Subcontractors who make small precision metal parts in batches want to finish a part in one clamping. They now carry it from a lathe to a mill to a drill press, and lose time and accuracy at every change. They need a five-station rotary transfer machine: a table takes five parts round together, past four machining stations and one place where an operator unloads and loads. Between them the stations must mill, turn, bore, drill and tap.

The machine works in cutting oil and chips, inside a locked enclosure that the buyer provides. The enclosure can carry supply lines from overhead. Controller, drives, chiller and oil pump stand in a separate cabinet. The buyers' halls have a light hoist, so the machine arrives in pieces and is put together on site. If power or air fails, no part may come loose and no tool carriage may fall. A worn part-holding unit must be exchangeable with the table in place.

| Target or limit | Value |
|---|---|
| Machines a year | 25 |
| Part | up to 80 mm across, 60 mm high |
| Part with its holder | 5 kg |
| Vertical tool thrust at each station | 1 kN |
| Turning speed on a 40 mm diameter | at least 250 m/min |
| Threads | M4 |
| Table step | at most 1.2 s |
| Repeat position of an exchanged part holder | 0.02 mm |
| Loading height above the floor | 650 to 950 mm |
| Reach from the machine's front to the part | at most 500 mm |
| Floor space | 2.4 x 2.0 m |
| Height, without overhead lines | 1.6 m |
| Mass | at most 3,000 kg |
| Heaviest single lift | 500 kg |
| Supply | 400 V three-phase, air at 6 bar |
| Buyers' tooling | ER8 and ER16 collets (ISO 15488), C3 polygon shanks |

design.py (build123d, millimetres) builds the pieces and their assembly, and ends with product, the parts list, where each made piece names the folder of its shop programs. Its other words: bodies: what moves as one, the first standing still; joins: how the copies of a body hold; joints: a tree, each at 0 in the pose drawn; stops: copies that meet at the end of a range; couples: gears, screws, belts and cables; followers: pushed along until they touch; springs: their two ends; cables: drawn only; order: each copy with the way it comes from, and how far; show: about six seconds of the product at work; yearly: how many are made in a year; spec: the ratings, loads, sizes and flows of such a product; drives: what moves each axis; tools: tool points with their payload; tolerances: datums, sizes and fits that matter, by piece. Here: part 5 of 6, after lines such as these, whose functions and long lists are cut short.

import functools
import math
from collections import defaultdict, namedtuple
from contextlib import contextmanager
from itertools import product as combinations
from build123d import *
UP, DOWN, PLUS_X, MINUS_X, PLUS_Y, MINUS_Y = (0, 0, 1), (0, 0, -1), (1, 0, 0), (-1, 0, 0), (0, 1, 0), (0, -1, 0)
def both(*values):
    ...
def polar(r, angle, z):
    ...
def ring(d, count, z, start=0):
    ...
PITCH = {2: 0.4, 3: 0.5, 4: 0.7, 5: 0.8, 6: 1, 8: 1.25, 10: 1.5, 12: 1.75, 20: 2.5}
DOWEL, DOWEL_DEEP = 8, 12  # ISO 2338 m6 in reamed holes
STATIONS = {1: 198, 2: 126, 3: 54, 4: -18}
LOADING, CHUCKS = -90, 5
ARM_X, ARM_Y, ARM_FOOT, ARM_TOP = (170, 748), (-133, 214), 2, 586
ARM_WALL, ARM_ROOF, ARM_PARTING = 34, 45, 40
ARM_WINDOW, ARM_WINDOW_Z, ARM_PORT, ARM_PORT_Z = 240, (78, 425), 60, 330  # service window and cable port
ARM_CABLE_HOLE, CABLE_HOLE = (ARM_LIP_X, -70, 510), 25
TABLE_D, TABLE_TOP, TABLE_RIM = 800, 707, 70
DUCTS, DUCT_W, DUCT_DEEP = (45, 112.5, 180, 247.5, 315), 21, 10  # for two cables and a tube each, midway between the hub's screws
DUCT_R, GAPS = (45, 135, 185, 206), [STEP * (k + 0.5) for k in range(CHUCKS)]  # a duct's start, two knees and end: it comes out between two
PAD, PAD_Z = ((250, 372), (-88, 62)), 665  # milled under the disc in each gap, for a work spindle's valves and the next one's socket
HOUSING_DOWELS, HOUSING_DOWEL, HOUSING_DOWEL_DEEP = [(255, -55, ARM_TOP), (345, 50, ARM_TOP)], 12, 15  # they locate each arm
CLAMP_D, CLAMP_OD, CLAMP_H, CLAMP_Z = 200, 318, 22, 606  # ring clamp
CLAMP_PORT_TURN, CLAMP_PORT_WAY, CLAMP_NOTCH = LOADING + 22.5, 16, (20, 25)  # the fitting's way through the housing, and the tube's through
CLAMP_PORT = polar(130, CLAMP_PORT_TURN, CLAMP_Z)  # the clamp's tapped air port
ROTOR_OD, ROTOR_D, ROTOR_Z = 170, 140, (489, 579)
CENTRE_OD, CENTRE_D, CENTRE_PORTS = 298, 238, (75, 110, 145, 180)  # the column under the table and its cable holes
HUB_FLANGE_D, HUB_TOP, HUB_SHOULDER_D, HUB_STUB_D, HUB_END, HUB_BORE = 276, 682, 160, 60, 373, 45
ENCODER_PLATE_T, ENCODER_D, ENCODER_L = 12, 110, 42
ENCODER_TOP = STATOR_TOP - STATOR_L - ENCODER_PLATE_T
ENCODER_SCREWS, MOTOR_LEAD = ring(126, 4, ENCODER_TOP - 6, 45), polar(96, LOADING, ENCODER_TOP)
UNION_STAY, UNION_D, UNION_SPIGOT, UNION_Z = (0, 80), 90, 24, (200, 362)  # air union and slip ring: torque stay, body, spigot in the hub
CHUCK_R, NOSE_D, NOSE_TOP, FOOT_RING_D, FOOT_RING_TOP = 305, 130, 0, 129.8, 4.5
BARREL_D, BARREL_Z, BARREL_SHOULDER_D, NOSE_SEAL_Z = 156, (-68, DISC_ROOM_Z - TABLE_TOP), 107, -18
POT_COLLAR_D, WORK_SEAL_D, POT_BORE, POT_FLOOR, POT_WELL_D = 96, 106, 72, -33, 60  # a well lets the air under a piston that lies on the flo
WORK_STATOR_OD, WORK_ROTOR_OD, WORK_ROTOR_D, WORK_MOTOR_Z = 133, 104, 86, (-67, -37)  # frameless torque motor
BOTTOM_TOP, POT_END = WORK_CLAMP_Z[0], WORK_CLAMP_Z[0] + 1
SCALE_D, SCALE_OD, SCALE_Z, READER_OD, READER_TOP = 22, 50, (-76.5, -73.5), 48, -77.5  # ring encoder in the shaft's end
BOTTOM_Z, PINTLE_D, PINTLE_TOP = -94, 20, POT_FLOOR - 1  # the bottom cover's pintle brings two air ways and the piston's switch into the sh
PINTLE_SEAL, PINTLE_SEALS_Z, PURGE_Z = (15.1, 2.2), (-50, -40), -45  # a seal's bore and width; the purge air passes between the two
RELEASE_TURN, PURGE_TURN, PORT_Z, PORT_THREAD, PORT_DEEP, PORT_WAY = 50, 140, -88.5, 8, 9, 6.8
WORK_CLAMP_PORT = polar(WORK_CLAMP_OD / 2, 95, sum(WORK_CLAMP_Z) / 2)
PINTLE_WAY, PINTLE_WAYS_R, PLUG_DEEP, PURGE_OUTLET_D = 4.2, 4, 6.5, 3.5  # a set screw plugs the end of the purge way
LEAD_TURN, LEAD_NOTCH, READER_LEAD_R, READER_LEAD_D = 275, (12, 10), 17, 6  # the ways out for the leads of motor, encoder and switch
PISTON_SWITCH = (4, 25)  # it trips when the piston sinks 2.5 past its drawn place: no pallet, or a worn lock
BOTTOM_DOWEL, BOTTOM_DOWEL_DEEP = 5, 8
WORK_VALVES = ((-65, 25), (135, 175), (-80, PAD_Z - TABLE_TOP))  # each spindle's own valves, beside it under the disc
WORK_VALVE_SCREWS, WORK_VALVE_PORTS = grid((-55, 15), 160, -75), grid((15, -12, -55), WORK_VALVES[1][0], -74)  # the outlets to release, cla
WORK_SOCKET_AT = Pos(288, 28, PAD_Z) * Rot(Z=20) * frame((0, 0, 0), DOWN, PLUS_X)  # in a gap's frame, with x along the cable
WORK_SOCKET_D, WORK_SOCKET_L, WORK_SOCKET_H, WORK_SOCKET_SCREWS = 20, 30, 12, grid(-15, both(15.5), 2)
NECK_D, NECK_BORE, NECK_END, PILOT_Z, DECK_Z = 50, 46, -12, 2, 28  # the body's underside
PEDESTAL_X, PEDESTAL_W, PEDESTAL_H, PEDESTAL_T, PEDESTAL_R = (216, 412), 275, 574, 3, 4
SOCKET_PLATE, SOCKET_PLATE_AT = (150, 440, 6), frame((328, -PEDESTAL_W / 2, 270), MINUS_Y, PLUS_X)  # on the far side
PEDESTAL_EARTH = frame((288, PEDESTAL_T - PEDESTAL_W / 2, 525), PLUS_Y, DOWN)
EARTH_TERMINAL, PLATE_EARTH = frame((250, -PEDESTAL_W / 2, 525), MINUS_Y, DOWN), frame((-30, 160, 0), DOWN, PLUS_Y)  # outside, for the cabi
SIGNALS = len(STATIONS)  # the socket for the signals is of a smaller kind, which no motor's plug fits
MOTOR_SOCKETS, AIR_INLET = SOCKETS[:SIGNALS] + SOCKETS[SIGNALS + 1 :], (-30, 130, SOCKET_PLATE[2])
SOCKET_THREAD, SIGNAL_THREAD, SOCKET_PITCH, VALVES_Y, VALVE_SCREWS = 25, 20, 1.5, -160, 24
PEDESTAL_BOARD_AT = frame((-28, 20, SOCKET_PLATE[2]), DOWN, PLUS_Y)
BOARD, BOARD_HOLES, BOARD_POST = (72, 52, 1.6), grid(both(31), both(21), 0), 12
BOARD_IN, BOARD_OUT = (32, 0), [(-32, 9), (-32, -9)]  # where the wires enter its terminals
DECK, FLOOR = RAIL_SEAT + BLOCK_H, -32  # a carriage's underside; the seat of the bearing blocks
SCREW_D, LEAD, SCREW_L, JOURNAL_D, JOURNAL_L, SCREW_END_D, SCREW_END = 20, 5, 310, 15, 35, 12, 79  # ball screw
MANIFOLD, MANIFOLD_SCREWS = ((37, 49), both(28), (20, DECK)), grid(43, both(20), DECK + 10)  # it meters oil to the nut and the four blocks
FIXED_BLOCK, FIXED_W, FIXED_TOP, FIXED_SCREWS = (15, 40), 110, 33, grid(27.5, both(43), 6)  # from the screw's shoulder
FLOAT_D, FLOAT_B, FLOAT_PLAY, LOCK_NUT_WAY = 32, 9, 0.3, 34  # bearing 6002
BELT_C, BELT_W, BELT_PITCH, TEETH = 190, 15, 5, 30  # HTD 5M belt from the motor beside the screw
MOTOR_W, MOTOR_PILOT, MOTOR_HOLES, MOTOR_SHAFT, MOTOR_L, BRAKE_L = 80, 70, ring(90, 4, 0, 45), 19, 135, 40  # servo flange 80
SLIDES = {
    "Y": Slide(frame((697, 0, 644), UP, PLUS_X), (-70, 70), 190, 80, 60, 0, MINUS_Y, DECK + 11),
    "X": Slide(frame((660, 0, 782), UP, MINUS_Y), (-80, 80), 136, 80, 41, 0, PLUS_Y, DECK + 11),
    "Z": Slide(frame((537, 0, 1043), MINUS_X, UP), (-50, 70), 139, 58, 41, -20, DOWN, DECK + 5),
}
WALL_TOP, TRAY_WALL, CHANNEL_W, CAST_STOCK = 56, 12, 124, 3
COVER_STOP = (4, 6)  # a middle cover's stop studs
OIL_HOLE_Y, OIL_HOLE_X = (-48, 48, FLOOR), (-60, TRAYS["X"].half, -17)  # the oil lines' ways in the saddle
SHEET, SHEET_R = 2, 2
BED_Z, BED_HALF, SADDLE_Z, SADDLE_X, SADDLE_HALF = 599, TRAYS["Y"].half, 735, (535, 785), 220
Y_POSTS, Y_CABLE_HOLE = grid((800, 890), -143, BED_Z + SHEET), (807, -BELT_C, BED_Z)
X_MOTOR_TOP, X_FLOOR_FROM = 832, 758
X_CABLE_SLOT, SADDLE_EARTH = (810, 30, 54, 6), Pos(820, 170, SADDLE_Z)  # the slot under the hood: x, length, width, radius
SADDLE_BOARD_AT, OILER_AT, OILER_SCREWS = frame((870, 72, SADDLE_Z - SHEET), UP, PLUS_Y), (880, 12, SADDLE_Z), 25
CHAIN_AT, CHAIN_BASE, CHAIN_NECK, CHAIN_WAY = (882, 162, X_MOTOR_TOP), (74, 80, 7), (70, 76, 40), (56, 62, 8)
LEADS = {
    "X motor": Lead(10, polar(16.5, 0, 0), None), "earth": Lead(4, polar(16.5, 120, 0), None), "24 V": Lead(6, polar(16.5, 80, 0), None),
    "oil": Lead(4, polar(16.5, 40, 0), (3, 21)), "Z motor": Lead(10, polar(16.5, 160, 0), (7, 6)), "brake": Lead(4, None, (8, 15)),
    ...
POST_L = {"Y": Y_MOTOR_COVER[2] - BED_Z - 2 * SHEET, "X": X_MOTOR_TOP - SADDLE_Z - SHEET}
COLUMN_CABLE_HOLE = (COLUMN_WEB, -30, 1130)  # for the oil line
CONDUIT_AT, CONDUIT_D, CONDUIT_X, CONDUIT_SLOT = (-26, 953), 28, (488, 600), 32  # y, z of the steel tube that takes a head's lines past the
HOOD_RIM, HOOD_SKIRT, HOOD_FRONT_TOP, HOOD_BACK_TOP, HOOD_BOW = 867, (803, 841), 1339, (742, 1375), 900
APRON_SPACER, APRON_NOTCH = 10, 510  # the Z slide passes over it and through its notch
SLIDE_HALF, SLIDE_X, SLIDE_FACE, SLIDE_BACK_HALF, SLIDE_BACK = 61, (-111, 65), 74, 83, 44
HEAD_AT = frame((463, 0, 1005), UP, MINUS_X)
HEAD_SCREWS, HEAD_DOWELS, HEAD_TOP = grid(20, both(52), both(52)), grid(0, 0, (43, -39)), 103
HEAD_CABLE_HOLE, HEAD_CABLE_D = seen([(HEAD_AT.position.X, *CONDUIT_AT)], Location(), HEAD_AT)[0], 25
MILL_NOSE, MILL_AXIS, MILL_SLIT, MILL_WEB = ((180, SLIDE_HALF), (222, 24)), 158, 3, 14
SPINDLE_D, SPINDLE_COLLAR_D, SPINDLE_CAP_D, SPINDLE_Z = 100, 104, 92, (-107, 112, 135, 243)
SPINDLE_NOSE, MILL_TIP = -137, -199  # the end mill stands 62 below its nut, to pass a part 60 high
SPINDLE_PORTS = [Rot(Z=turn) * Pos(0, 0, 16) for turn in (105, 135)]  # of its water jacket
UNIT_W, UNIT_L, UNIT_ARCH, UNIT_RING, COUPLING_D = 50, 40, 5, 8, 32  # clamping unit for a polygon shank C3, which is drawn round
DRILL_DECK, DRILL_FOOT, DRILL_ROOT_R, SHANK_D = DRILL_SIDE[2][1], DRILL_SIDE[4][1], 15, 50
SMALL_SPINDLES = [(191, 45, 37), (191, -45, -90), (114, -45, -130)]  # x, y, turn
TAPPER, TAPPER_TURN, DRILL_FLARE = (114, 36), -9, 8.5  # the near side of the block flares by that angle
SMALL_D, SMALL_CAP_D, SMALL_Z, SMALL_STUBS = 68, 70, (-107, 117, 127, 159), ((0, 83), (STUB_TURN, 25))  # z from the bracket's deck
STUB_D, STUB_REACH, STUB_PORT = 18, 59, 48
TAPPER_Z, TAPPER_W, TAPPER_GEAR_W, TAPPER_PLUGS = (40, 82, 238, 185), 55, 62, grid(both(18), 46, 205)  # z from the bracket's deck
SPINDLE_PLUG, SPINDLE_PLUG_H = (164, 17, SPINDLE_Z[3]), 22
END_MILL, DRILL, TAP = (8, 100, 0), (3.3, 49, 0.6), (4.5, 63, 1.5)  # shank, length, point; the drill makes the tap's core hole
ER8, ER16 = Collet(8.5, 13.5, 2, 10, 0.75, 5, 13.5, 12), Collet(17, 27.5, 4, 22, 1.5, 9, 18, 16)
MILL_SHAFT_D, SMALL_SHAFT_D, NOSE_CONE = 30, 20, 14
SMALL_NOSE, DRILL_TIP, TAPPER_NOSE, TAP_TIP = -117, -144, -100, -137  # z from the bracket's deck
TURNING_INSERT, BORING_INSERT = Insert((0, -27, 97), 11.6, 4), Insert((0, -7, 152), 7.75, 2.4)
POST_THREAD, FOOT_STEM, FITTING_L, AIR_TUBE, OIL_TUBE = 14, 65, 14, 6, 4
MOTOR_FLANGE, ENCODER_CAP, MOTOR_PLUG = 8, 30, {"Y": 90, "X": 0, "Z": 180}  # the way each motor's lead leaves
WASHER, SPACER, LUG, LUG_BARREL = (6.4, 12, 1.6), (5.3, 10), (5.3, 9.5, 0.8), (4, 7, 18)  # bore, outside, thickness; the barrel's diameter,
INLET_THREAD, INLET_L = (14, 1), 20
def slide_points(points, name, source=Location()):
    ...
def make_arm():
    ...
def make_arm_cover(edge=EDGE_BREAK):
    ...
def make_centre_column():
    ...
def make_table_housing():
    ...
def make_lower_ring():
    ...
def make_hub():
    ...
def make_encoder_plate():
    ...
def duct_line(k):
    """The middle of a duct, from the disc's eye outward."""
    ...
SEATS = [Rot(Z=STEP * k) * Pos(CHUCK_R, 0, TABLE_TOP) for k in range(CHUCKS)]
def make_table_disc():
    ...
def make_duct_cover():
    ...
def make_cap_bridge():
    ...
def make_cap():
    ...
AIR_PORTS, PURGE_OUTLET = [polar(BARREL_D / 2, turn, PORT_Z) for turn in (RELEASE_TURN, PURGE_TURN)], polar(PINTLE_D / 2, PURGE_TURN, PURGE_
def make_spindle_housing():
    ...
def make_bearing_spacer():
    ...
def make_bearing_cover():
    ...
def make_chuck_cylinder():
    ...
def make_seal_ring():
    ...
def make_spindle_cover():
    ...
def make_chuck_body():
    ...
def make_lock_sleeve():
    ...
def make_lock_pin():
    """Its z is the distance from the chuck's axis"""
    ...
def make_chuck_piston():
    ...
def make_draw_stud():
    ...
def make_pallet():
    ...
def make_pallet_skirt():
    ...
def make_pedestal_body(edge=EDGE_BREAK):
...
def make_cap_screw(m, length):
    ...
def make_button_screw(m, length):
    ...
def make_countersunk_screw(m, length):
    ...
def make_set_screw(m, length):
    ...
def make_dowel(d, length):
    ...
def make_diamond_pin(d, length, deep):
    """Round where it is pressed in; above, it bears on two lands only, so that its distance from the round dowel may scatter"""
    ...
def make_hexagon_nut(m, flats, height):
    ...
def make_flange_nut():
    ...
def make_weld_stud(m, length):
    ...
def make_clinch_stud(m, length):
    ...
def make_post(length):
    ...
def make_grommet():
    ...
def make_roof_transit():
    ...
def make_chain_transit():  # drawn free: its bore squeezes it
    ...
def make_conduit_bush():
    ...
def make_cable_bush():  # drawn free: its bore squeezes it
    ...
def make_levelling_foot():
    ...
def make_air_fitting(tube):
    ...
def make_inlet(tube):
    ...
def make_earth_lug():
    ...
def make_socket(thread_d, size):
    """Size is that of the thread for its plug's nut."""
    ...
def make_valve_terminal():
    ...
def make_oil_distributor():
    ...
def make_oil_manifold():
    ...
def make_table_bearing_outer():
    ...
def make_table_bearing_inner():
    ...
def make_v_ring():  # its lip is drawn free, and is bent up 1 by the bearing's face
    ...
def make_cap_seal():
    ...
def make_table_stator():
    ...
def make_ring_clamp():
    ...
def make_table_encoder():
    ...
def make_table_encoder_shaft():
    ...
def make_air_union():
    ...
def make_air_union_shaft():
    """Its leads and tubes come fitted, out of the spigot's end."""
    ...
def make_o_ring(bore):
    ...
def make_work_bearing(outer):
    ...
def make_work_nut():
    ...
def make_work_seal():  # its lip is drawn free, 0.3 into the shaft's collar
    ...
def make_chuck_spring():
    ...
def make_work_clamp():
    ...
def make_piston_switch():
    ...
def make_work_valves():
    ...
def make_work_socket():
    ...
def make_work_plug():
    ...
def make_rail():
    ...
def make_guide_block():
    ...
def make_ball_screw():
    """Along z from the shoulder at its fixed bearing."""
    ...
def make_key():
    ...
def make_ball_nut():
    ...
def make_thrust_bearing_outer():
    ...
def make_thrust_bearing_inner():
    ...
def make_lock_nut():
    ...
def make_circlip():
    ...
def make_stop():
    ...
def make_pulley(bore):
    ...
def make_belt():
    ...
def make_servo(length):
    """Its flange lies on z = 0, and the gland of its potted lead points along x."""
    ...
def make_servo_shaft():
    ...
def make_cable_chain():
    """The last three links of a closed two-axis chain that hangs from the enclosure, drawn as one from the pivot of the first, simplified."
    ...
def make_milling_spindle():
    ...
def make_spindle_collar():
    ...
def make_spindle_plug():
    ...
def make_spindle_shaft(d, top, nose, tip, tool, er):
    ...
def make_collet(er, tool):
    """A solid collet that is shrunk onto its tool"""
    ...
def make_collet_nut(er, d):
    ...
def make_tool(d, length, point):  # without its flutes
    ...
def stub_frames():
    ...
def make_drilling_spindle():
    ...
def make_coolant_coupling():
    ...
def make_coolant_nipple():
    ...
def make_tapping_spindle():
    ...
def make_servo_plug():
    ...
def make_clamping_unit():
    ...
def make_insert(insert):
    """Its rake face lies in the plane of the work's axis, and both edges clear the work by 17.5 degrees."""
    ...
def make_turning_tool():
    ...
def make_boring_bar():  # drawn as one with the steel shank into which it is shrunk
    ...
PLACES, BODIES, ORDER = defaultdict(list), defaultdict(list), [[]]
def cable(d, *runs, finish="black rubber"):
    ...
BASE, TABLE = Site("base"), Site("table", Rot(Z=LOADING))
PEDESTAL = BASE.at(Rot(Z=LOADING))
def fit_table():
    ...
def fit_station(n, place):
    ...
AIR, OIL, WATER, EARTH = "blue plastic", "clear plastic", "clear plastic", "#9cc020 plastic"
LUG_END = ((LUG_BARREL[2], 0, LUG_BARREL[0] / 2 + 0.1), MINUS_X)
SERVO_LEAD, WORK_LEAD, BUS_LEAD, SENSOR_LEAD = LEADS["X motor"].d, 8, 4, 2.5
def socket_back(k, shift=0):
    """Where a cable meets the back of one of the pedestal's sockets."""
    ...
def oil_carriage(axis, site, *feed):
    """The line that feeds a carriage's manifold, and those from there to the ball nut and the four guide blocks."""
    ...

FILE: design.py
def wire_station(n, base, saddle, column, head):
    # Y motor: down through the grommet, through the arm, round the centre column and into the pedestal
    x, y, _ = Y_CABLE_HOLE
    lip, lip_y, lip_z = ARM_CABLE_HOLE
    turn = (STATIONS[n] - LOADING + 180) % 360 - 180  # from the pedestal
    side, gap, z = math.copysign(1, turn), (CENTRE_OD / 2 + ARM_X[0]) / 2, ARM_PORT_Z + (12 if abs(turn) > 90 else -12)
    port = math.degrees(math.asin(ARM_PARTING / gap))
    angles = range(round(abs(turn + port)) - 12, 30, -20)
    cable(SERVO_LEAD, base.via(((x, y, BED_Z + 5), DOWN), ((x, y, BED_Z - 10), DOWN), ((x + 20, y + 50, lip_z + 25), (0.2, 1, -0.5)), ((lip + 5, lip_y, lip_z), MINUS_X),
                               ((lip - 70, lip_y, lip_z), MINUS_X), ((ARM_X[0] + 60, ARM_PARTING, z), MINUS_X), ((ARM_X[0] + 18, ARM_PARTING, z), MINUS_X)),
          PEDESTAL.via(*[(polar(gap, side * a, z), polar(1, side * (a - 90), 0)) for a in angles], ((PEDESTAL_X[0] + 20, side * 25, z + 30), (1, 0, 0.6))),
          socket_back(n - 1))

    # Out of the chain, through the sealing plugs of its flange and of the roof
    cx, cy, _ = CHAIN_AT
    roof, slot, motor_x = X_MOTOR_TOP - SHEET, X_CABLE_SLOT[0], SLIDES["X"].at.position.X + BELT_C
    plug_y, plug_z = ENCODER_CAP / 2 - SLIDES["X"].shoulder - FIXED_BLOCK[1] + MOTOR_L - ENCODER_CAP, SLIDES["X"].at.position.Z

    def from_chain(name, bend=True):
        dx, dy, _ = LEADS[name].chain
        down = [((cx + dx, cy + dy, X_MOTOR_TOP + CHAIN_WAY[2] + 10), DOWN), ((cx + dx, cy + dy, roof), DOWN)]
        return saddle.via(*down, *[((cx + dx, cy - 45, plug_z + 3 - dy), MINUS_Y)] * bend)

    def through_roof(name):
        dx, dy = LEADS[name].roof
        return saddle.via(((slot + dx + 20, dy + 42, plug_z + 2 + dy / 2), (-0.6, -1, 0)), ((slot + dx, dy, roof - 6), UP), ((slot + dx, dy, HOOD_RIM), UP))

    cable(SERVO_LEAD, from_chain("X motor"), saddle.via(((motor_x + 72, plug_y + 32, plug_z), MINUS_Y), ((motor_x + MOTOR_W / 2, plug_y, plug_z), MINUS_X)))
    z_plug = Vector(SLIDES["Z"].at.position) + (BELT_C - MOTOR_W / 2, 0, SLIDES["Z"].shoulder + FIXED_BLOCK[1] - MOTOR_L - BRAKE_L + ENCODER_CAP / 2)
    to_z_motor = lambda y, dz: column.via(((slot - 10, y + 20, 980), (-0.3, 0.2, 1)), ((z_plug.X + 30, y + 12, z_plug.Z - 45), (-1, 0, 0.1)),
                                          (z_plug + (-45, y, -22), (-0.2, -0.5, 1)), (z_plug + (0, 0, dz), PLUS_X))  # the bow takes up the X stroke
    cable(SERVO_LEAD, from_chain("Z motor"), through_roof("Z motor"), to_z_motor(14, 0))
    cable(LEADS["earth"].d, from_chain("earth", False), saddle.at(SADDLE_EARTH).via(LUG_END), finish=EARTH)
    board = saddle.at(SADDLE_BOARD_AT)
    terminal = lambda p, way: board.via(((*p, BOARD_POST + BOARD[2] + 5), way))
    cable(LEADS["24 V"].d, from_chain("24 V", False), terminal(BOARD_IN, MINUS_X))
    cable(LEADS["brake"].d, terminal(BOARD_OUT[0], MINUS_X), through_roof("brake")[1:], to_z_motor(24, 6))
    ox, oy, oz = OILER_AT
    cable(4, terminal(BOARD_OUT[1], MINUS_X), saddle.via(((ox + OILER_SCREWS - 8, oy + 8, oz + 15), MINUS_Y)))

    # To the head: one service loop in the hood, gripped at both ends, takes up the X and Z strokes; the conduit moves with the slide
    _, hy, hz = HEAD_CABLE_HOLE

    def to_head(name, radius, turn):
        (dx, dy), (u, v, _) = LEADS[name].roof, polar(radius, turn, 0)
        loop = column.via(((slot + dx, dy, 930), UP), ((slot + dx - 55, dy / 2 - 15 - u, 1000 + v), MINUS_X))
        return (from_chain(name), through_roof(name), loop,
                head.via(*[((x, hy + u, hz + v), PLUS_X) for x in (HEAD_AT.position.X - CONDUIT_X[1] - 20, 0, HEAD_SCREWS[0][0] + 8)]))

    if n == 1:
        x, y, z = SPINDLE_PLUG
        cable(LEADS["spindle 1"].d, *to_head("spindle 1", 6, 270),
              head.via(((88, SLIDE_HALF + 5, hz - 4), (1, 0.5, 0)), ((x - 10, SLIDE_HALF + 12, 30), UP), ((x, SLIDE_HALF + 4, z - 30), UP), ((x, y + 11, z + 12), MINUS_Y)))
        for name, turn, port in zip(("water in", "water out"), (55, 125), SPINDLE_PORTS):
            end = (Pos(MILL_AXIS, 0, 0) * port * Pos(SPINDLE_D / 2 + 8, 0, 0)).position
            inward = Vector(MILL_AXIS, 0, end.Z) - end
            cable(LEADS[name].d, *to_head(name, 8, turn), head.via(((end.X - 55, SLIDE_HALF + 5, hz + 14), (0.7, 1, 0.4)), (end - inward.normalized() * 38 - (0, 0, 20), UP), (end, inward)), finish=WATER)
    if n == 4:
        between, r = (TAPPER[1] + SMALL_SPINDLES[2][1]) / 2 - 0.5, SMALL_D / 2
        for k, ((x, y, _), turn, z) in enumerate(zip(SMALL_SPINDLES, (114, 228, 0), (hz - 6, hz - 18, hz - 28)), 1):
            way = Vector(1, math.copysign(1, y)).normalized() if k < 3 else Vector(1, -1.2).normalized()
            lane = [((TAPPER[0] + dx, between, z), PLUS_X) for dx in (-20, 20)] * (k < 3)
            cable(LEADS["spindle 2"].d, *to_head(f"spindle {k}", 8, turn), head.via(*lane, (Vector(x, y, z) - way * r, way)))
        tapper = head.at(Pos(*TAPPER, DRILL_DECK) * Rot(Z=TAPPER_TURN))
        for name, radius, (x, y, z), dy in zip(("tapper", "tapper's encoder"), (8, 0), TAPPER_PLUGS, (0, 20)):
            cable(LEADS[name].d, *to_head(name, radius, 294), tapper.via(((-58, dy - 6, TAPPER_Z[1] + 10), UP), ((-52, y + dy, z - 30), UP), ((x - 13 + 0.65 * dy, y + 0.65 * dy, z + 10), (1 - dy / 20, -dy / 20, 0))))
        # The water runs through the three jackets in turn
        (upper1, lower1), (upper2, lower2), (upper3, lower3) = (
            [(Pos(x, y, DRILL_DECK) * Rot(Z=turn) * stub * Pos(STUB_PORT, 0, STUB_D / 2 + 42)).position for stub in stub_frames()] for x, y, turn in SMALL_SPINDLES)
        hose = lambda *runs: cable(LEADS["water in"].d, *runs, finish=WATER)
        hose(*to_head("water in", 8, 171), head.via(((52, -40, upper3.Z - 30), (0, -0.6, 1)), (upper3 + (-16, 10, 20), (1, -0.6, 0)), (upper3, DOWN)))
        hose(head.via((lower3, UP), (upper2 + (-22, 0, 20), PLUS_X), (upper2, DOWN)))
        hose(head.via((lower2, UP), ((upper1.X + 4, 0, upper1.Z), (0, 1, 0.4)), (upper1 + (0, -20, 19), PLUS_Y), (upper1, DOWN)))
        hose(*to_head("water out", 8, 57), head.via(((75, 76, hz + 10), (1, 0.6, 0.2)), ((TAPPER[0] + 10, 88, lower1.Z - 5), (1, 0, 0.6)), (lower1 + (-20, 0, 19), PLUS_X), (lower1, DOWN)))

    # Oil from the chain to the distributor, and on to the manifolds of the three carriages; the X and Z lines roll in a U along their slides
    outlet = lambda dx: saddle.via(((ox + dx, oy, oz + 34), UP), ((ox + dx - 16, oy + 16, oz + 50), (-1, 1, 0)))
    x_way, z_way = saddle.at(SLIDES["X"].at), column.at(SLIDES["Z"].at)
    carriages = {"Y": saddle.at(SLIDES["Y"].at), "X": column.at(SLIDES["X"].at), "Z": head.at(HEAD_AT.inverse() * SLIDES["Z"].at)}
    hx, wall, hz = OIL_HOLE_X
    into_saddle = lambda dz: x_way.via(((hx, wall + 5, hz + dz), MINUS_Y), ((hx, CHANNEL_W / 2 + 5, hz + dz), MINUS_Y))
    inlet = lambda y: ((MANIFOLD[0][1] - 3, y, MANIFOLD[2][0]), UP)
    cable(OIL_TUBE, from_chain("oil"), saddle.via(((ox + 24, oy + 30, oz + 42), (0, -1, -0.2)), ((ox + 24, oy, oz + 20), DOWN)), finish=OIL)
    dx, dy, floor = slide_points([OIL_HOLE_Y], "Y", SLIDES["X"].at)[0]
    oil_carriage("Y", carriages["Y"], outlet(-15), into_saddle(-2), carriages["Y"].via(((dx, dy, floor), DOWN), ((dx, dy, DECK - 14), DOWN), ((dx + 22, dy - 4, 4), PLUS_X), inlet(26)))
    oil_carriage("X", carriages["X"], outlet(0), into_saddle(2), x_way.via(((hx - 16, 52, hz - 3), MINUS_X), ((-120, 52, hz - 3), MINUS_X), ((-135, 52, hz + 12), UP)),
                 carriages["X"].via(((-120, 52, hz + 27), PLUS_X), ((20, 50, 8), PLUS_X), inlet(26)))
    wx, wy, wz = COLUMN_CABLE_HOLE
    oil_carriage("Z", carriages["Z"], outlet(15), through_roof("oil")[1:], column.via(((slot - 30, 30, 990), (-1, 0, 1)), ((wx + 60, 15, wz - 90), (-0.3, -0.5, 1)), ((wx + 10, wy, wz), MINUS_X), ((wx - 15, wy, wz), MINUS_X)),
                 z_way.via(((wz - SLIDES["Z"].at.position.Z - 25, -40, -24), MINUS_X), ((-20, -40, -24), MINUS_X), ((-33, -40, -11), UP)), carriages["Z"].via(((-20, -40, 2), PLUS_X), ((30, -40, 2), PLUS_X), inlet(-26)))


def wire_table():
    plate, wall, (power_z, *work_z, air_z) = PEDESTAL.at(SOCKET_PLATE_AT), CENTRE_D / 2, CENTRE_PORTS
    port = lambda y, z: PEDESTAL.via(((wall, y, z), PLUS_X), ((PEDESTAL_X[0] - 20, y, z), PLUS_X))
    lead = Vector(MOTOR_LEAD[:2]).length
    cable(10, PEDESTAL.via(((lead, 0, ENCODER_TOP + ENCODER_PLATE_T), DOWN), ((60, -75, air_z + 150), DOWN), ((50, -60, power_z + 55), DOWN)), port(-4, power_z), socket_back(-1))
    cable(6, PEDESTAL.via((polar(ENCODER_D / 2, 40, ENCODER_TOP - 25), polar(1, 40, 0)), (polar(90, 50, air_z + 150), DOWN), ((55, 60, power_z + 45), DOWN)), port(5, power_z), socket_back(SIGNALS, 6))
    x, y, _ = PLATE_EARTH.position
    cable(LEADS["earth"].d, plate.at(PLATE_EARTH).via((LUG_END[0], PLUS_X)), plate.via(((x - 5, y + 48, -10), PLUS_Y)), PEDESTAL.at(PEDESTAL_EARTH).via((LUG_END[0], MINUS_X)), finish=EARTH)
    board = plate.at(PEDESTAL_BOARD_AT)
    terminal = lambda p, way: board.via(((*p, BOARD_POST + BOARD[2] + 5), way))
    cable(5, terminal(BOARD_IN, PLUS_X), board.via(((BOARD_IN[0] + 22, 8, 42), (0.3, 0.4, 1))), socket_back(SIGNALS, -6))
    cable(5, plate.via(((0, VALVES_Y + 30, -16), PLUS_Y), ((-6, VALVES_Y + 75, -55), (0, 1, -0.5)), ((-6, 40, -70), PLUS_Y)), socket_back(SIGNALS))  # the valves' bus
    for k, out in enumerate(BOARD_OUT):
        cable(4, terminal(out, MINUS_X), plate.via(((-12, VALVES_Y + 30, -26 + 10 * k), MINUS_Y)))

    # Air from the inlet to the valves, and on to the fitting in the table's clamp
    valve = lambda x, z=-35: plate.via(((x, VALVES_Y + 30, z), PLUS_Y), ((x, VALVES_Y + 50, z - 10), (0, 1, -1)))
    x, y, _ = AIR_INLET
    cable(AIR_TUBE, plate.via(((x, y, SOCKET_PLATE[2] - INLET_L), DOWN), ((x, y, -35), DOWN), ((-45, 60, -85), MINUS_Y), ((-42, VALVES_Y + 25, -35), MINUS_Y), ((-17.5, VALVES_Y, -30), PLUS_X)), finish=AIR)
    r, z, bend = Vector(CLAMP_PORT[:2]).length, CLAMP_Z - FITTING_L, 3 * AIR_TUBE + 2
    cable(AIR_TUBE, valve(12), PEDESTAL.via(((300, 40, 300), UP)),
          BASE.at(Rot(Z=CLAMP_PORT_TURN)).via(((r + 80, 0, z - 90), (-0.3, 0, 1)), ((r + bend + 5, 0, z - bend), MINUS_X), ((r + bend, 0, z - bend), MINUS_X), ((r, 0, z), UP)), finish=AIR)

    # To the union: air and bus for the valves on the table, and the work spindles' cables to its slip ring
    for d, start, y, finish in ((AIR_TUBE, valve(0), -4, AIR), (BUS_LEAD, valve(12, -16), 4, "black rubber")):
        cable(d, start, PEDESTAL.via(((PEDESTAL_X[0] - 20, y, air_z), MINUS_X), ((wall, y, air_z), MINUS_X), (polar(80, 4 * y, air_z + 70), UP),
                                     (polar(UNION_D / 2, 4 * y, UNION_Z[1] - 60), polar(-1, 4 * y, 0))), finish=finish)
    for k in range(CHUCKS):
        (y, z, _), (u, v, _) = ring(9.6, 3, 0)[k % 3], polar(34, 30 * (k - 2), 0)
        cable(WORK_LEAD, PEDESTAL.via(((u, v, UNION_Z[0]), DOWN)), port(y, work_z[k // 3] + z), socket_back(SIGNALS + 1 + k))
    for k in range(CHUCKS):
        wire_work_spindle(k)


def wire_work_spindle(k):
    """The lines in the gap after a seat. Each is shut in its duct, and gripped at both ends of a short span; none comes within 6 of the fixed housing."""
    seat, after, gap = TABLE.at(SEATS[k]), TABLE.at(SEATS[(k + 1) % CHUCKS]), TABLE.at(Rot(Z=GAPS[k]))
    socket, duct_z, low = gap.at(WORK_SOCKET_AT), HUB_TOP + DUCT_DEEP / 2, PAD_Z - WORK_SOCKET_H
    (x0, x1), (y0, y1), _ = WORK_VALVES

    def from_union(radius, turn, y):
        """Up the hub's bore, along the duct, and down past the duct cover's rim."""
        _, knee, second, _ = duct_line(k)
        way = (second - knee).normalized()
        middle = (knee + second) / 2 + Vector(UP).cross(way) * y + (0, 0, duct_z - 1)
        return (TABLE.at(Rot(Z=DUCTS[k])).via((polar(radius, turn, HUB_END + UNION_SPIGOT), UP), (polar(radius, turn, duct_z - 27), UP), ((DUCT_R[0], y, duct_z + 1), PLUS_X), ((DUCT_R[1] - 12, y, duct_z), PLUS_X))
                + TABLE.via((middle, way)) + gap.via(((DUCT_R[2] + 6, y, duct_z - 2), (1, 0, -0.1)), ((218, y, low + 16), (1, 0, -0.9))))

    cable(WORK_LEAD, from_union(17, 14, 5), socket.via(((-WORK_SOCKET_L, 0, WORK_SOCKET_H), PLUS_X)))
    cable(AIR_TUBE, from_union(17, -14, -2), gap.via(((255, -2, low), PLUS_X)), seat.via(((x0, y1 - 10, low - TABLE_TOP), PLUS_X)), finish=AIR)
    cable(BUS_LEAD, from_union(9, -20, -7.5), gap.via(((250, -10, low), (1, -0.1, 0))), seat.via(((x0, y0 + 12, low - TABLE_TOP), PLUS_X)))

    # From the valves to this spindle's three fittings
    release, purge = AIR_PORTS
    for (x, y, z), port, bow in zip(WORK_VALVE_PORTS, (release, WORK_CLAMP_PORT, purge), ([((46, 106, -81), (1, -0.1, -0.2))], [], [((-72, 95, -83), (-0.5, -1, -0.3))])):
        out = Vector(port[:2]).normalized()
        cable(AIR_TUBE, seat.via(((x, y - 2, z), MINUS_Y), *bow, (Vector(port) + out * FITTING_L, -out)), finish=AIR)

    # From the plug to the next spindle's motor and encoder, and from the valves to its piston's switch
    leads, (x, y, z) = after.at(Rot(Z=LEAD_TURN)), (BARREL_D / 2, 1.4, BARREL_Z[0] + LEAD_NOTCH[1] / 2)
    plug = lambda drop: socket.via(((WORK_SOCKET_L, 0, WORK_SOCKET_H + drop), PLUS_X), ((WORK_SOCKET_L + 27, -30, WORK_SOCKET_H + 4 + 3 * drop), (0, -1, 0.1 + drop / 20)))
    cable(WORK_LEAD, plug(0), leads.via(((x + 2, 0, z), MINUS_X), ((WORK_STATOR_OD / 2, 0, z), MINUS_X)))
    cable(SENSOR_LEAD, plug(5), leads.via(((x + 2, y, PORT_Z), MINUS_X), ((READER_LEAD_R + 8, y, PORT_Z), MINUS_X), ((READER_LEAD_R - 1, 0.5, BOTTOM_TOP), (-0.4, 0, 1))))
    cable(SENSOR_LEAD, seat.via((((x0 + x1) / 2, y1, -72), PLUS_Y)),
          leads.via(((x + 2, -y, PORT_Z), MINUS_X), ((PINTLE_WAYS_R + 8, -y, PORT_Z - 1.5), MINUS_X), ((PINTLE_WAYS_R, 0, PORT_Z + 6.5), UP), ((PINTLE_WAYS_R, 0, PINTLE_TOP - PISTON_SWITCH[1]), UP)))


fit_table()
for number, bearing in STATIONS.items():
    fit_station(number, Rot(Z=bearing))
wire_table()


if __name__ == "__main__":
    assembly = Compound(children=[
        *[place * piece for piece in [make_table_housing()] for place in PLACES["Table housing"]],  # Table housing
        *[place * piece for piece in [make_table_stator()] for place in PLACES["Table stator"]],  # Table stator
        *[place * piece for piece in [make_encoder_plate()] for place in PLACES["Encoder plate"]],  # Encoder plate
        *[place * piece for piece in [make_post(POST_L["Y"])] for place in PLACES["Post M5x85"]],  # Post M5x85
        *[place * piece for piece in [make_centre_column()] for place in PLACES["Centre column"]],  # Centre column
        *[place * piece for piece in [make_cable_bush()] for place in PLACES["Cable bush"]],  # Cable bush
        *[place * piece for piece in [make_ring_clamp()] for place in PLACES["Ring clamp"]],  # Ring clamp
        *[place * piece for piece in [make_air_fitting(AIR_TUBE)] for place in PLACES["Air fitting"]],  # Air fitting
        *[place * piece for piece in [make_table_bearing_outer()] for place in PLACES["Table bearing outer ring"]],  # Table bearing outer ring
        *[place * piece for piece in [make_table_bearing_inner()] for place in PLACES["Table bearing inner ring"]],  # Table bearing inner ring
        *[place * piece for piece in [make_hub()] for place in PLACES["Hub"]],  # Hub
        *[place * piece for piece in [make_sleeve(ROTOR_D, ROTOR_OD, *ROTOR_Z)] for place in PLACES["Table rotor"]],  # Table rotor
        *[place * piece for piece in [make_v_ring()] for place in PLACES["V-ring"]],  # V-ring
        *[place * piece for piece in [make_table_encoder()] for place in PLACES["Table encoder"]],  # Table encoder
        *[place * piece for piece in [make_table_encoder_shaft()] for place in PLACES["Table encoder shaft"]],  # Table encoder shaft
        *[place * piece for piece in [make_air_union()] for place in PLACES["Air union"]],  # Air union
        *[place * piece for piece in [make_air_union_shaft()] for place in PLACES["Air union shaft"]],  # Air union shaft
        *[place * piece for piece in [make_arm()] for place in PLACES["Arm"]],  # Arm
        *[place * piece for piece in [make_levelling_foot()] for place in PLACES["Levelling foot"]],  # Levelling foot
        *[place * piece for piece in [make_hexagon_nut(20, 30, 18)] for place in PLACES["Nut M20"]],  # Nut M20
        *[place * piece for piece in [make_arm_cover()] for place in PLACES["Arm cover"]],  # Arm cover
        *[place * piece for piece in [make_pedestal_body()] for place in PLACES["Pedestal body"]],  # Pedestal body
        *[place * piece for piece in [make_earth_lug()] for place in PLACES["Earth lug"]],  # Earth lug
        *[place * piece for piece in [make_flange_nut()] for place in PLACES["Flange nut M5"]],  # Flange nut M5
        *[place * piece for piece in [make_console_side()] for place in PLACES["Console side"]],  # Console side
        *[place * piece for piece in [make_console_door_side()] for place in PLACES["Console door side"]],  # Console door side
        *[place * piece for piece in [make_service_door()] for place in PLACES["Service door"]],  # Service door
        *[place * piece for piece in [make_console_front()] for place in PLACES["Console front"]],  # Console front
        *[place * piece for piece in [make_pedestal_top()] for place in PLACES["Pedestal top"]],  # Pedestal top
        *[place * piece for piece in [make_hatch_seal()] for place in PLACES["Hatch seal"]],  # Hatch seal
        *[place * piece for piece in [make_hatch_cover()] for place in PLACES["Hatch cover"]],  # Hatch cover
        *[place * piece for piece in [make_upper_panel()] for place in PLACES["Upper panel"]],  # Upper panel
        *[place * piece for piece in [make_lower_panel()] for place in PLACES["Lower panel"]],  # Lower panel
        *[place * piece for piece in [make_socket_plate()] for place in PLACES["Socket plate"]],  # Socket plate
        *[place * piece for piece in [make_socket(SOCKET_THREAD, 23)] for place in PLACES["Socket"]],  # Socket
        *[place * piece for piece in [make_socket(SIGNAL_THREAD, 17)] for place in PLACES["Signal socket"]],  # Signal socket
        *[place * piece for piece in [make_inlet(AIR_TUBE)] for place in PLACES["Air inlet"]],  # Air inlet
        *[place * piece for piece in [make_valve_terminal()] for place in PLACES["Valve terminal"]],  # Valve terminal
        *[place * piece for piece in [make_sleeve(3, 4.2, 0, BOARD_POST)] for place in PLACES["Standoff M3x12"]],  # Standoff M3x12
        *[place * piece for piece in [make_terminal_board()] for place in PLACES["Terminal board"]],  # Terminal board
        *[place * piece for piece in [make_lower_ring()] for place in PLACES["Lower ring"]],  # Lower ring

        *[place * piece for piece in [make_table_disc()] for place in PLACES["Table disc"]],  # Table disc
        *[place * piece for piece in [make_duct_cover()] for place in PLACES["Duct cover"]],  # Duct cover
        *[place * piece for piece in [make_work_valves()] for place in PLACES["Work valves"]],  # Work valves
        *[place * piece for piece in [make_work_socket()] for place in PLACES["Work socket"]],  # Work socket
        *[place * piece for piece in [make_work_plug()] for place in PLACES["Work plug"]],  # Work plug
        *[place * piece for piece in [make_spindle_housing()] for place in PLACES["Spindle housing"]],  # Spindle housing
        *[place * piece for piece in [make_o_ring(NOSE_D - 5)] for place in PLACES["Housing seal"]],  # Housing seal
        *[place * piece for piece in [make_bearing_spacer()] for place in PLACES["Bearing spacer"]],  # Bearing spacer
        *[place * piece for piece in [make_work_bearing(True)] for place in PLACES["Work bearing outer ring"]],  # Work bearing outer ring
        *[place * piece for piece in [make_work_bearing(False)] for place in PLACES["Work bearing inner ring"]],  # Work bearing inner ring
        *[place * piece for piece in [make_work_nut()] for place in PLACES["Work lock nut"]],  # Work lock nut
        *[place * piece for piece in [make_sleeve(WORK_ROTOR_D, WORK_ROTOR_OD, *WORK_MOTOR_Z)] for place in PLACES["Work rotor"]],  # Work rotor
        *[place * piece for piece in [make_sleeve(WORK_ROTOR_OD + 1.6, WORK_STATOR_OD, *WORK_MOTOR_Z)] for place in PLACES["Work stator"]],  # Work stator
        *[place * piece for piece in [make_sleeve(SCALE_D, SCALE_OD, *SCALE_Z)] for place in PLACES["Work encoder ring"]],  # Work encoder ring
        *[place * piece for piece in [make_sleeve(SCALE_D, READER_OD, BOTTOM_TOP, READER_TOP)] for place in PLACES["Work encoder"]],  # Work encoder
        *[place * piece for piece in [make_bearing_cover()] for place in PLACES["Bearing cover"]],  # Bearing cover
        *[place * piece for piece in [make_seal_ring()] for place in PLACES["Seal ring"]],  # Seal ring
        *[place * piece for piece in [make_work_seal()] for place in PLACES["Shaft seal"]],  # Shaft seal
        *[place * piece for piece in [make_work_clamp()] for place in PLACES["Work clamp"]],  # Work clamp
        *[place * piece for piece in [make_spindle_cover()] for place in PLACES["Spindle cover"]],  # Spindle cover
        *[place * piece for piece in [make_piston_switch()] for place in PLACES["Piston switch"]],  # Piston switch
        *[place * piece for piece in [make_sleeve(PINTLE_SEAL[0], PINTLE_D + 0.6, *both(PINTLE_SEAL[1] / 2 - 0.1))] for place in PLACES["Rotary seal"]],  # Rotary seal
        *[place * piece for piece in [make_chuck_cylinder()] for place in PLACES["Chuck cylinder"]],  # Chuck cylinder
        *[place * piece for piece in [make_chuck_body()] for place in PLACES["Chuck body"]],  # Chuck body
        *[place * piece for piece in [make_lock_sleeve()] for place in PLACES["Lock sleeve"]],  # Lock sleeve
        *[place * piece for piece in [make_lock_pin()] for place in PLACES["Lock pin"]],  # Lock pin
        *[place * piece for piece in [make_chuck_spring()] for place in PLACES["Chuck spring"]],  # Chuck spring
        *[place * piece for piece in [make_chuck_piston()] for place in PLACES["Chuck piston"]],  # Chuck piston
        *[place * piece for piece in [make_o_ring(POT_BORE - 5)] for place in PLACES["O-ring"]],  # O-ring
        *[place * piece for piece in [make_o_ring(NECK_BORE - 5)] for place in PLACES["Neck O-ring"]],  # Neck O-ring
        *[place * piece for piece in [make_pallet()] for place in PLACES["Pallet"]],  # Pallet
        *[place * piece for piece in [make_pallet_skirt()] for place in PLACES["Pallet skirt"]],  # Pallet skirt
        *[place * piece for piece in [make_draw_stud()] for place in PLACES["Draw stud"]],  # Draw stud
        *[place * piece for piece in [make_cap_bridge()] for place in PLACES["Cap bridge"]],  # Cap bridge
        *[place * piece for piece in [make_cap_seal()] for place in PLACES["Cap seal"]],  # Cap seal
        *[place * piece for piece in [make_cap()] for place in PLACES["Cap"]],  # Cap
        *[place * piece for piece in [make_bed_spacer()] for place in PLACES["Bed spacer"]],  # Bed spacer
        *[place * piece for piece in [make_bed()] for place in PLACES["Bed"]],  # Bed
        *[place * piece for piece in [make_stop()] for place in PLACES["Stop"]],  # Stop
        *[place * piece for piece in [make_rail()] for place in PLACES["Rail"]],  # Rail
        *[place * piece for piece in [make_guide_block()] for place in PLACES["Guide block"]],  # Guide block
        *[place * piece for piece in [make_ball_screw()] for place in PLACES["Ball screw"]],  # Ball screw
        *[place * piece for piece in [make_ball_nut()] for place in PLACES["Ball nut"]],  # Ball nut
        *[place * piece for piece in [make_nut_housing()] for place in PLACES["Nut housing"]],  # Nut housing
        *[place * piece for piece in [make_sleeve(20.5, FLOAT_D, 0, FLOAT_B)] for place in PLACES["Floating bearing outer ring"]],  # Floating bearing outer ring
        *[place * piece for piece in [make_sleeve(JOURNAL_D, 20.4, 0, FLOAT_B)] for place in PLACES["Floating bearing inner ring"]],  # Floating bearing inner ring
        *[place * piece for piece in [make_circlip()] for place in PLACES["Circlip"]],  # Circlip
        *[place * piece for piece in [make_floating_bearing_block()] for place in PLACES["Floating bearing block"]],  # Floating bearing block
        *[place * piece for piece in [make_thrust_bearing_outer()] for place in PLACES["Thrust bearing outer ring"]],  # Thrust bearing outer ring
        *[place * piece for piece in [make_thrust_bearing_inner()] for place in PLACES["Thrust bearing inner ring"]],  # Thrust bearing inner ring
        *[place * piece for piece in [make_lock_nut()] for place in PLACES["Lock nut"]],  # Lock nut
        *[place * piece for piece in [make_fixed_bearing_block()] for place in PLACES["Fixed bearing block"]],  # Fixed bearing block
        *[place * piece for piece in [make_key()] for place in PLACES["Key"]],  # Key
        *[place * piece for piece in [make_motor_plate()] for place in PLACES["Motor plate"]],  # Motor plate
        *[place * piece for piece in [make_servo(MOTOR_L)] for place in PLACES["Servo"]],  # Servo
        *[place * piece for piece in [make_servo_shaft()] for place in PLACES["Servo shaft"]],  # Servo shaft
        *[place * piece for piece in [make_pulley(MOTOR_SHAFT)] for place in PLACES["Motor pulley"]],  # Motor pulley
        *[place * piece for piece in [make_sleeve(*WASHER[:2], 0, WASHER[2])] for place in PLACES["Washer M6"]],  # Washer M6
        *[place * piece for piece in [make_pulley(SCREW_END_D)] for place in PLACES["Screw pulley"]],  # Screw pulley
        *[place * piece for piece in [make_belt()] for place in PLACES["Belt"]],  # Belt
        *[place * piece for piece in [make_y_carriage()] for place in PLACES["Y carriage"]],  # Y carriage
        *[place * piece for piece in [make_oil_manifold()] for place in PLACES["Oil manifold"]],  # Oil manifold
        *[place * piece for piece in [make_bed_end_cap()] for place in PLACES["Bed end cap"]],  # Bed end cap
        *[place * piece for piece in [make_y_belt_cover()] for place in PLACES["Y belt cover"]],  # Y belt cover
        *[place * piece for piece in [make_grommet()] for place in PLACES["Grommet"]],  # Grommet
        *[place * piece for piece in [make_y_motor_cover()] for place in PLACES["Y motor cover"]],  # Y motor cover
        *[place * piece for piece in [make_y_front_lid()] for place in PLACES["Y front lid"]],  # Y front lid
        *[place * piece for piece in [make_y_rear_lid()] for place in PLACES["Y rear lid"]],  # Y rear lid
        *[place * piece for piece in [make_y_middle_cover()] for place in PLACES["Y middle cover"]],  # Y middle cover
        *[place * piece for piece in [make_y_guide()] for place in PLACES["Y guide"]],  # Y guide
        *[place * piece for piece in [make_y_wiper()] for place in PLACES["Y wiper"]],  # Y wiper
        *[place * piece for piece in [make_y_top_cover()] for place in PLACES["Y top cover"]],  # Y top cover
        *[place * piece for piece in [make_saddle()] for place in PLACES["Saddle"]],  # Saddle
        *[place * piece for piece in [make_x_belt_cover()] for place in PLACES["X belt cover"]],  # X belt cover
        *[place * piece for piece in [make_post(POST_L["X"])] for place in PLACES["Post M5x95"]],  # Post M5x95
        *[place * piece for piece in [make_oil_distributor()] for place in PLACES["Oil distributor"]],  # Oil distributor
        *[place * piece for piece in [make_x_motor_roof()] for place in PLACES["X motor roof"]],  # X motor roof
        *[place * piece for piece in [make_x_motor_wall()] for place in PLACES["X motor wall"]],  # X motor wall
        *[place * piece for piece in [make_roof_transit()] for place in PLACES["Roof transit"]],  # Roof transit
        *[place * piece for piece in [make_chain_flange()] for place in PLACES["Chain flange"]],  # Chain flange
        *[place * piece for piece in [make_chain_transit()] for place in PLACES["Chain transit"]],  # Chain transit
        *[place * piece for piece in [make_cable_chain()] for place in PLACES["Cable chain"]],  # Cable chain
        *[place * piece for piece in [make_x_carriage()] for place in PLACES["X carriage"]],  # X carriage
        *[place * piece for piece in [make_x_lid()] for place in PLACES["X lid"]],  # X lid
        *[place * piece for piece in [make_x_middle_cover()] for place in PLACES["X middle cover"]],  # X middle cover
        *[place * piece for piece in [make_x_guide()] for place in PLACES["X guide"]],  # X guide
        *[place * piece for piece in [make_x_wiper()] for place in PLACES["X wiper"]],  # X wiper
        *[place * piece for piece in [make_x_top_cover()] for place in PLACES["X top cover"]],  # X top cover
        *[place * piece for piece in [make_column()] for place in PLACES["Column"]],  # Column
        *[place * piece for piece in [make_hood_carrier()] for place in PLACES["Hood carrier"]],  # Hood carrier
        *[place * piece for piece in [make_servo(MOTOR_L + BRAKE_L)] for place in PLACES["Brake servo"]],  # Brake servo
        *[place * piece for piece in [make_servo_shaft()] for place in PLACES["Brake servo shaft"]],  # Brake servo shaft
        *[place * piece for piece in [make_z_slide()] for place in PLACES["Z slide"]],  # Z slide
        *[place * piece for piece in [make_conduit()] for place in PLACES["Conduit"]],  # Conduit
        *[place * piece for piece in [make_conduit_bush()] for place in PLACES["Conduit bush"]],  # Conduit bush
        *[place * piece for piece in [make_apron()] for place in PLACES["Apron"]],  # Apron
        *[place * piece for piece in [make_apron_guide()] for place in PLACES["Apron guide"]],  # Apron guide
        *[place * piece for piece in [make_sleeve(*SPACER, 0, APRON_SPACER)] for place in PLACES["Spacer M5x10"]],  # Spacer M5x10
        *[place * piece for piece in [make_z_shield()] for place in PLACES["Z shield"]],  # Z shield
        *[place * piece for piece in [make_low_z_shield()] for place in PLACES["Low Z shield"]],  # Low Z shield
        *[place * piece for piece in [make_hood()] for place in PLACES["Hood"]],  # Hood
        *[place * piece for piece in [make_sleeve(5, 6, -5, 0)] for place in PLACES["Insert M5"]],  # Insert M5
        *[place * piece for piece in [make_milling_bracket()] for place in PLACES["Milling bracket"]],  # Milling bracket
        *[place * piece for piece in [make_milling_spindle()] for place in PLACES["Milling spindle"]],  # Milling spindle
        *[place * piece for piece in [make_spindle_shaft(MILL_SHAFT_D, 0, SPINDLE_NOSE, MILL_TIP, END_MILL, ER16)] for place in PLACES["Milling spindle shaft"]],  # Milling spindle shaft
        *[place * piece for piece in [make_spindle_collar()] for place in PLACES["Spindle collar"]],  # Spindle collar
        *[place * piece for piece in [make_spindle_plug()] for place in PLACES["Spindle plug"]],  # Spindle plug
        *[place * piece for piece in [make_collet(ER16, END_MILL)] for place in PLACES["End mill collet"]],  # End mill collet
        *[place * piece for piece in [make_collet_nut(ER16, MILL_SHAFT_D)] for place in PLACES["Collet nut ER16"]],  # Collet nut ER16
        *[place * piece for piece in [make_tool(*END_MILL)] for place in PLACES["End mill"]],  # End mill
        *[place * piece for piece in [make_planing_plate()] for place in PLACES["Planing plate"]],  # Planing plate
        *[place * piece for piece in [make_clamping_unit()] for place in PLACES["Turning unit"]],  # Turning unit
        *[place * piece for piece in [make_sleeve(22, 36, UNIT_L, UNIT_L + UNIT_RING)] for place in PLACES["Turning unit ring"]],  # Turning unit ring
        *[place * piece for piece in [make_turning_tool()] for place in PLACES["Turning tool"]],  # Turning tool
        *[place * piece for piece in [make_insert(TURNING_INSERT)] for place in PLACES["Turning insert"]],  # Turning insert
        *[place * piece for piece in [make_slotting_block()] for place in PLACES["Slotting block"]],  # Slotting block
        *[place * piece for piece in [make_clamping_unit()] for place in PLACES["Boring unit"]],  # Boring unit
        *[place * piece for piece in [make_sleeve(22, 36, UNIT_L, UNIT_L + UNIT_RING)] for place in PLACES["Boring unit ring"]],  # Boring unit ring
        *[place * piece for piece in [make_boring_bar()] for place in PLACES["Boring bar"]],  # Boring bar
        *[place * piece for piece in [make_insert(BORING_INSERT)] for place in PLACES["Boring insert"]],  # Boring insert
        *[place * piece for piece in [make_drilling_bracket()] for place in PLACES["Drilling bracket"]],  # Drilling bracket
        *[place * piece for piece in [make_drilling_spindle()] for place in PLACES["Drilling spindle"]],  # Drilling spindle
        *[place * piece for piece in [make_spindle_shaft(SMALL_SHAFT_D, -20, SMALL_NOSE, DRILL_TIP, DRILL, ER8)] for place in PLACES["Drilling spindle shaft"]],  # Drilling spindle shaft
        *[place * piece for piece in [make_sleeve(SMALL_D - 4, SMALL_CAP_D, *SMALL_Z[1:3])] for place in PLACES["Spindle band"]],  # Spindle band
        *[place * piece for piece in [make_coolant_coupling()] for place in PLACES["Coolant coupling"]],  # Coolant coupling
        *[place * piece for piece in [make_coolant_nipple()] for place in PLACES["Coolant nipple"]],  # Coolant nipple
        *[place * piece for piece in [make_collet(ER8, DRILL)] for place in PLACES["Drill collet"]],  # Drill collet
        *[place * piece for piece in [make_collet_nut(ER8, SMALL_SHAFT_D)] for place in PLACES["Collet nut ER8"]],  # Collet nut ER8
        *[place * piece for piece in [make_tool(*DRILL)] for place in PLACES["Drill"]],  # Drill
        *[place * piece for piece in [make_tapping_spindle()] for place in PLACES["Tapping spindle"]],  # Tapping spindle
        *[place * piece for piece in [make_spindle_shaft(SMALL_SHAFT_D, -20, TAPPER_NOSE, TAP_TIP, TAP, ER8)] for place in PLACES["Tapping spindle shaft"]],  # Tapping spindle shaft
        *[place * piece for piece in [make_servo_plug()] for place in PLACES["Servo plug"]],  # Servo plug
        *[place * piece for piece in [make_collet(ER8, TAP)] for place in PLACES["Tap collet"]],  # Tap collet
        *[place * piece for piece in [make_tool(*TAP)] for place in PLACES["Tap"]],  # Tap
        *[place * piece for piece in [make_button_screw(4, 8)] for place in PLACES["Button screw M4x8"]],  # Button screw M4x8
        *[place * piece for piece in [make_button_screw(5, 10)] for place in PLACES["Button screw M5x10"]],  # Button screw M5x10
        *[place * piece for piece in [make_button_screw(5, 12)] for place in PLACES["Button screw M5x12"]],  # Button screw M5x12
        *[place * piece for piece in [make_button_screw(5, 16)] for place in PLACES["Button screw M5x16"]],  # Button screw M5x16
        *[place * piece for piece in [make_button_screw(5, 20)] for place in PLACES["Button screw M5x20"]],  # Button screw M5x20
        *[place * piece for piece in [make_button_screw(5, 25)] for place in PLACES["Button screw M5x25"]],  # Button screw M5x25
        *[place * piece for piece in [make_button_screw(6, 10)] for place in PLACES["Button screw M6x10"]],  # Button screw M6x10
        *[place * piece for piece in [make_button_screw(8, 16)] for place in PLACES["Button screw M8x16"]],  # Button screw M8x16
        *[place * piece for piece in [make_cap_screw(3, 8)] for place in PLACES["Cap screw M3x8"]],  # Cap screw M3x8
        *[place * piece for piece in [make_cap_screw(4, 30)] for place in PLACES["Cap screw M4x30"]],  # Cap screw M4x30
        *[place * piece for piece in [make_cap_screw(5, 10)] for place in PLACES["Cap screw M5x10"]],  # Cap screw M5x10
        *[place * piece for piece in [make_cap_screw(5, 16)] for place in PLACES["Cap screw M5x16"]],  # Cap screw M5x16
        *[place * piece for piece in [make_cap_screw(5, 20)] for place in PLACES["Cap screw M5x20"]],  # Cap screw M5x20
        *[place * piece for piece in [make_cap_screw(5, 30)] for place in PLACES["Cap screw M5x30"]],  # Cap screw M5x30
        *[place * piece for piece in [make_cap_screw(5, 45)] for place in PLACES["Cap screw M5x45"]],  # Cap screw M5x45
        *[place * piece for piece in [make_cap_screw(5, 70)] for place in PLACES["Cap screw M5x70"]],  # Cap screw M5x70
        *[place * piece for piece in [make_cap_screw(6, 20)] for place in PLACES["Cap screw M6x20"]],  # Cap screw M6x20
        *[place * piece for piece in [make_cap_screw(6, 25)] for place in PLACES["Cap screw M6x25"]],  # Cap screw M6x25
        *[place * piece for piece in [make_cap_screw(6, 35)] for place in PLACES["Cap screw M6x35"]],  # Cap screw M6x35
        *[place * piece for piece in [make_cap_screw(8, 25)] for place in PLACES["Cap screw M8x25"]],  # Cap screw M8x25
        *[place * piece for piece in [make_cap_screw(8, 30)] for place in PLACES["Cap screw M8x30"]],  # Cap screw M8x30
        *[place * piece for piece in [make_cap_screw(8, 35)] for place in PLACES["Cap screw M8x35"]],  # Cap screw M8x35
        *[place * piece for piece in [make_cap_screw(8, 50)] for place in PLACES["Cap screw M8x50"]],  # Cap screw M8x50
        *[place * piece for piece in [make_cap_screw(10, 16)] for place in PLACES["Cap screw M10x16"]],  # Cap screw M10x16
        *[place * piece for piece in [make_cap_screw(10, 30)] for place in PLACES["Cap screw M10x30"]],  # Cap screw M10x30
        *[place * piece for piece in [make_cap_screw(10, 50)] for place in PLACES["Cap screw M10x50"]],  # Cap screw M10x50
        *[place * piece for piece in [make_cap_screw(12, 30)] for place in PLACES["Cap screw M12x30"]],  # Cap screw M12x30
        *[place * piece for piece in [make_cap_screw(12, 50)] for place in PLACES["Cap screw M12x50"]],  # Cap screw M12x50
        *[place * piece for piece in [make_cap_screw(12, 70)] for place in PLACES["Cap screw M12x70"]],  # Cap screw M12x70
        *[place * piece for piece in [make_clinch_stud(*COVER_STOP)] for place in PLACES["Clinch stud M4x6"]],  # Clinch stud M4x6
        *[place * piece for piece in [make_clinch_stud(5, 10)] for place in PLACES["Clinch stud M5x10"]],  # Clinch stud M5x10
        *[place * piece for piece in [make_clinch_stud(5, 15)] for place in PLACES["Clinch stud M5x15"]],  # Clinch stud M5x15
        *[place * piece for piece in [make_countersunk_screw(3, 8)] for place in PLACES["Countersunk screw M3x8"]],  # Countersunk screw M3x8
        *[place * piece for piece in [make_countersunk_screw(3, 12)] for place in PLACES["Countersunk screw M3x12"]],  # Countersunk screw M3x12
        *[place * piece for piece in [make_countersunk_screw(10, 40)] for place in PLACES["Countersunk screw M10x40"]],  # Countersunk screw M10x40
        *[place * piece for piece in [make_set_screw(2, 6)] for place in PLACES["Set screw M2x6"]],  # Set screw M2x6
        *[place * piece for piece in [make_dowel(5, 30)] for place in PLACES["Dowel 5x30"]],  # Dowel 5x30
        *[place * piece for piece in [make_dowel(6, 16)] for place in PLACES["Dowel 6x16"]],  # Dowel 6x16
        *[place * piece for piece in [make_dowel(8, 24)] for place in PLACES["Dowel 8x24"]],  # Dowel 8x24
        *[place * piece for piece in [make_dowel(8, 40)] for place in PLACES["Dowel 8x40"]],  # Dowel 8x40
        *[place * piece for piece in [make_dowel(10, 30)] for place in PLACES["Dowel 10x30"]],  # Dowel 10x30
        *[place * piece for piece in [make_dowel(12, 35)] for place in PLACES["Dowel 12x35"]],  # Dowel 12x35
        *[place * piece for piece in [make_diamond_pin(5, 30, BOTTOM_DOWEL_DEEP)] for place in PLACES["Diamond pin 5x30"]],  # Diamond pin 5x30
        *[place * piece for piece in [make_diamond_pin(8, 24, DOWEL_DEEP)] for place in PLACES["Diamond pin 8x24"]],  # Diamond pin 8x24
        *[place * piece for piece in [make_diamond_pin(8, 40, DOWEL_DEEP)] for place in PLACES["Diamond pin 8x40"]],  # Diamond pin 8x40
        *[place * piece for piece in [make_diamond_pin(12, 35, HOUSING_DOWEL_DEEP)] for place in PLACES["Diamond pin 12x35"]],  # Diamond pin 12x35
        *[place * piece for piece in [make_set_screw(5, 5)] for place in PLACES["Set screw M5x5"]],  # Set screw M5x5
        *[place * piece for piece in [make_set_screw(6, 8)] for place in PLACES["Set screw M6x8"]],  # Set screw M6x8
        *[place * piece for piece in [make_set_screw(8, 10)] for place in PLACES["Set screw M8x10"]],  # Set screw M8x10
        *[place * piece for piece in [make_weld_stud(5, 12)] for place in PLACES["Weld stud M5x12"]],  # Weld stud M5x12
        *[place * piece for piece in [make_weld_stud(8, 40)] for place in PLACES["Weld stud M8x40"]],  # Weld stud M8x40
    ])


# ======== Product ========
BEIGE, GREY, NAVY, DARK = "#f0e0c6 paint", "#b4b4b8 paint", "#2b2d48 paint", "#55565a paint"
IRON, STEEL, HIGH_STEEL, SHEET_STEEL, ALUMINIUM, STAINLESS = "cast iron", "mild steel S235", "structural steel S355", "steel DC01", "aluminium 6061-T6", "stainless steel 304"
MADE = [
    (IRON, BEIGE, "Arm", "Table disc"), (IRON, GREY, "Table housing", "Bed", "Saddle", "Column"), (IRON, "bright steel", "Y carriage", "X carriage", "Z slide"),
    (STEEL, DARK, "Centre column", "Bed spacer"), (STEEL, BEIGE, "Pedestal top"), (HIGH_STEEL, NAVY, "Hood carrier"), (HIGH_STEEL, GREY, "X belt cover"),
    ("steel C45", "blackened steel", "Hub", "Fixed bearing block", "Floating bearing block", "Nut housing", "Chuck cylinder", "Spindle housing", "Bearing cover"),
    (SHEET_STEEL, BEIGE, "Arm cover", "Cap", "Pedestal body", "Console side", "Console front", "Y motor cover", "X motor wall", "X motor roof"),
    (SHEET_STEEL, GREY, "Bed end cap", "Y belt cover"),
    (SHEET_STEEL, NAVY, "Y front lid", "Y rear lid", "X lid", "Y middle cover", "X middle cover", "Y top cover", "X top cover", "Z shield", "Low Z shield", "Apron"),
    (STAINLESS, "stainless steel", "Lower ring", "Upper panel", "Lower panel", "Conduit"),
    ("stainless steel 420", "stainless steel", "Chuck body", "Lock sleeve", "Pallet"), ("case-hardening steel 16MnCr5", "ground steel", "Chuck piston", "Draw stud"),
    (ALUMINIUM, "aluminium", "Encoder plate", "Motor plate", "Socket plate", "Spindle cover"),
    (ALUMINIUM, BEIGE, "Chain flange", "Milling bracket", "Planing plate", "Slotting block", "Drilling bracket"),
    ("HDPE", "#f0e0c6 plastic", "Hood"), ("acetal (POM)", "#20d088 plastic", "Y guide", "X guide"), ("rubber NBR", "#77777a rubber", "Y wiper", "X wiper"),
    ("FR4", "green", "Terminal board"), (SHEET_STEEL, BEIGE, "Console door side", "Service door", "Hatch cover"), ("rubber NBR", "black rubber", "Hatch seal"),
    (SHEET_STEEL, "zinc steel", "Duct cover"), (STEEL, "zinc steel", "Cap bridge"), ("steel C45", "ground steel", "Bearing spacer"), ("bearing steel 100Cr6", "ground steel", "Lock pin"),
    ("stainless steel 420", "stainless steel", "Pallet skirt"), ("acetal (POM)", "#20d088 plastic", "Apron guide"), ("bearing steel 100Cr6", "ground steel", "Seal ring"),
]


def thread(d, points, way, depth, male=False, pitch=None):
    return [{"male": male, "d": d, "pitch": pitch or PITCH[d], "from": [round(v, 3) for v in p], "to": [round(v, 3) for v in Vector(p) - Vector(way) * depth]} for p in points]
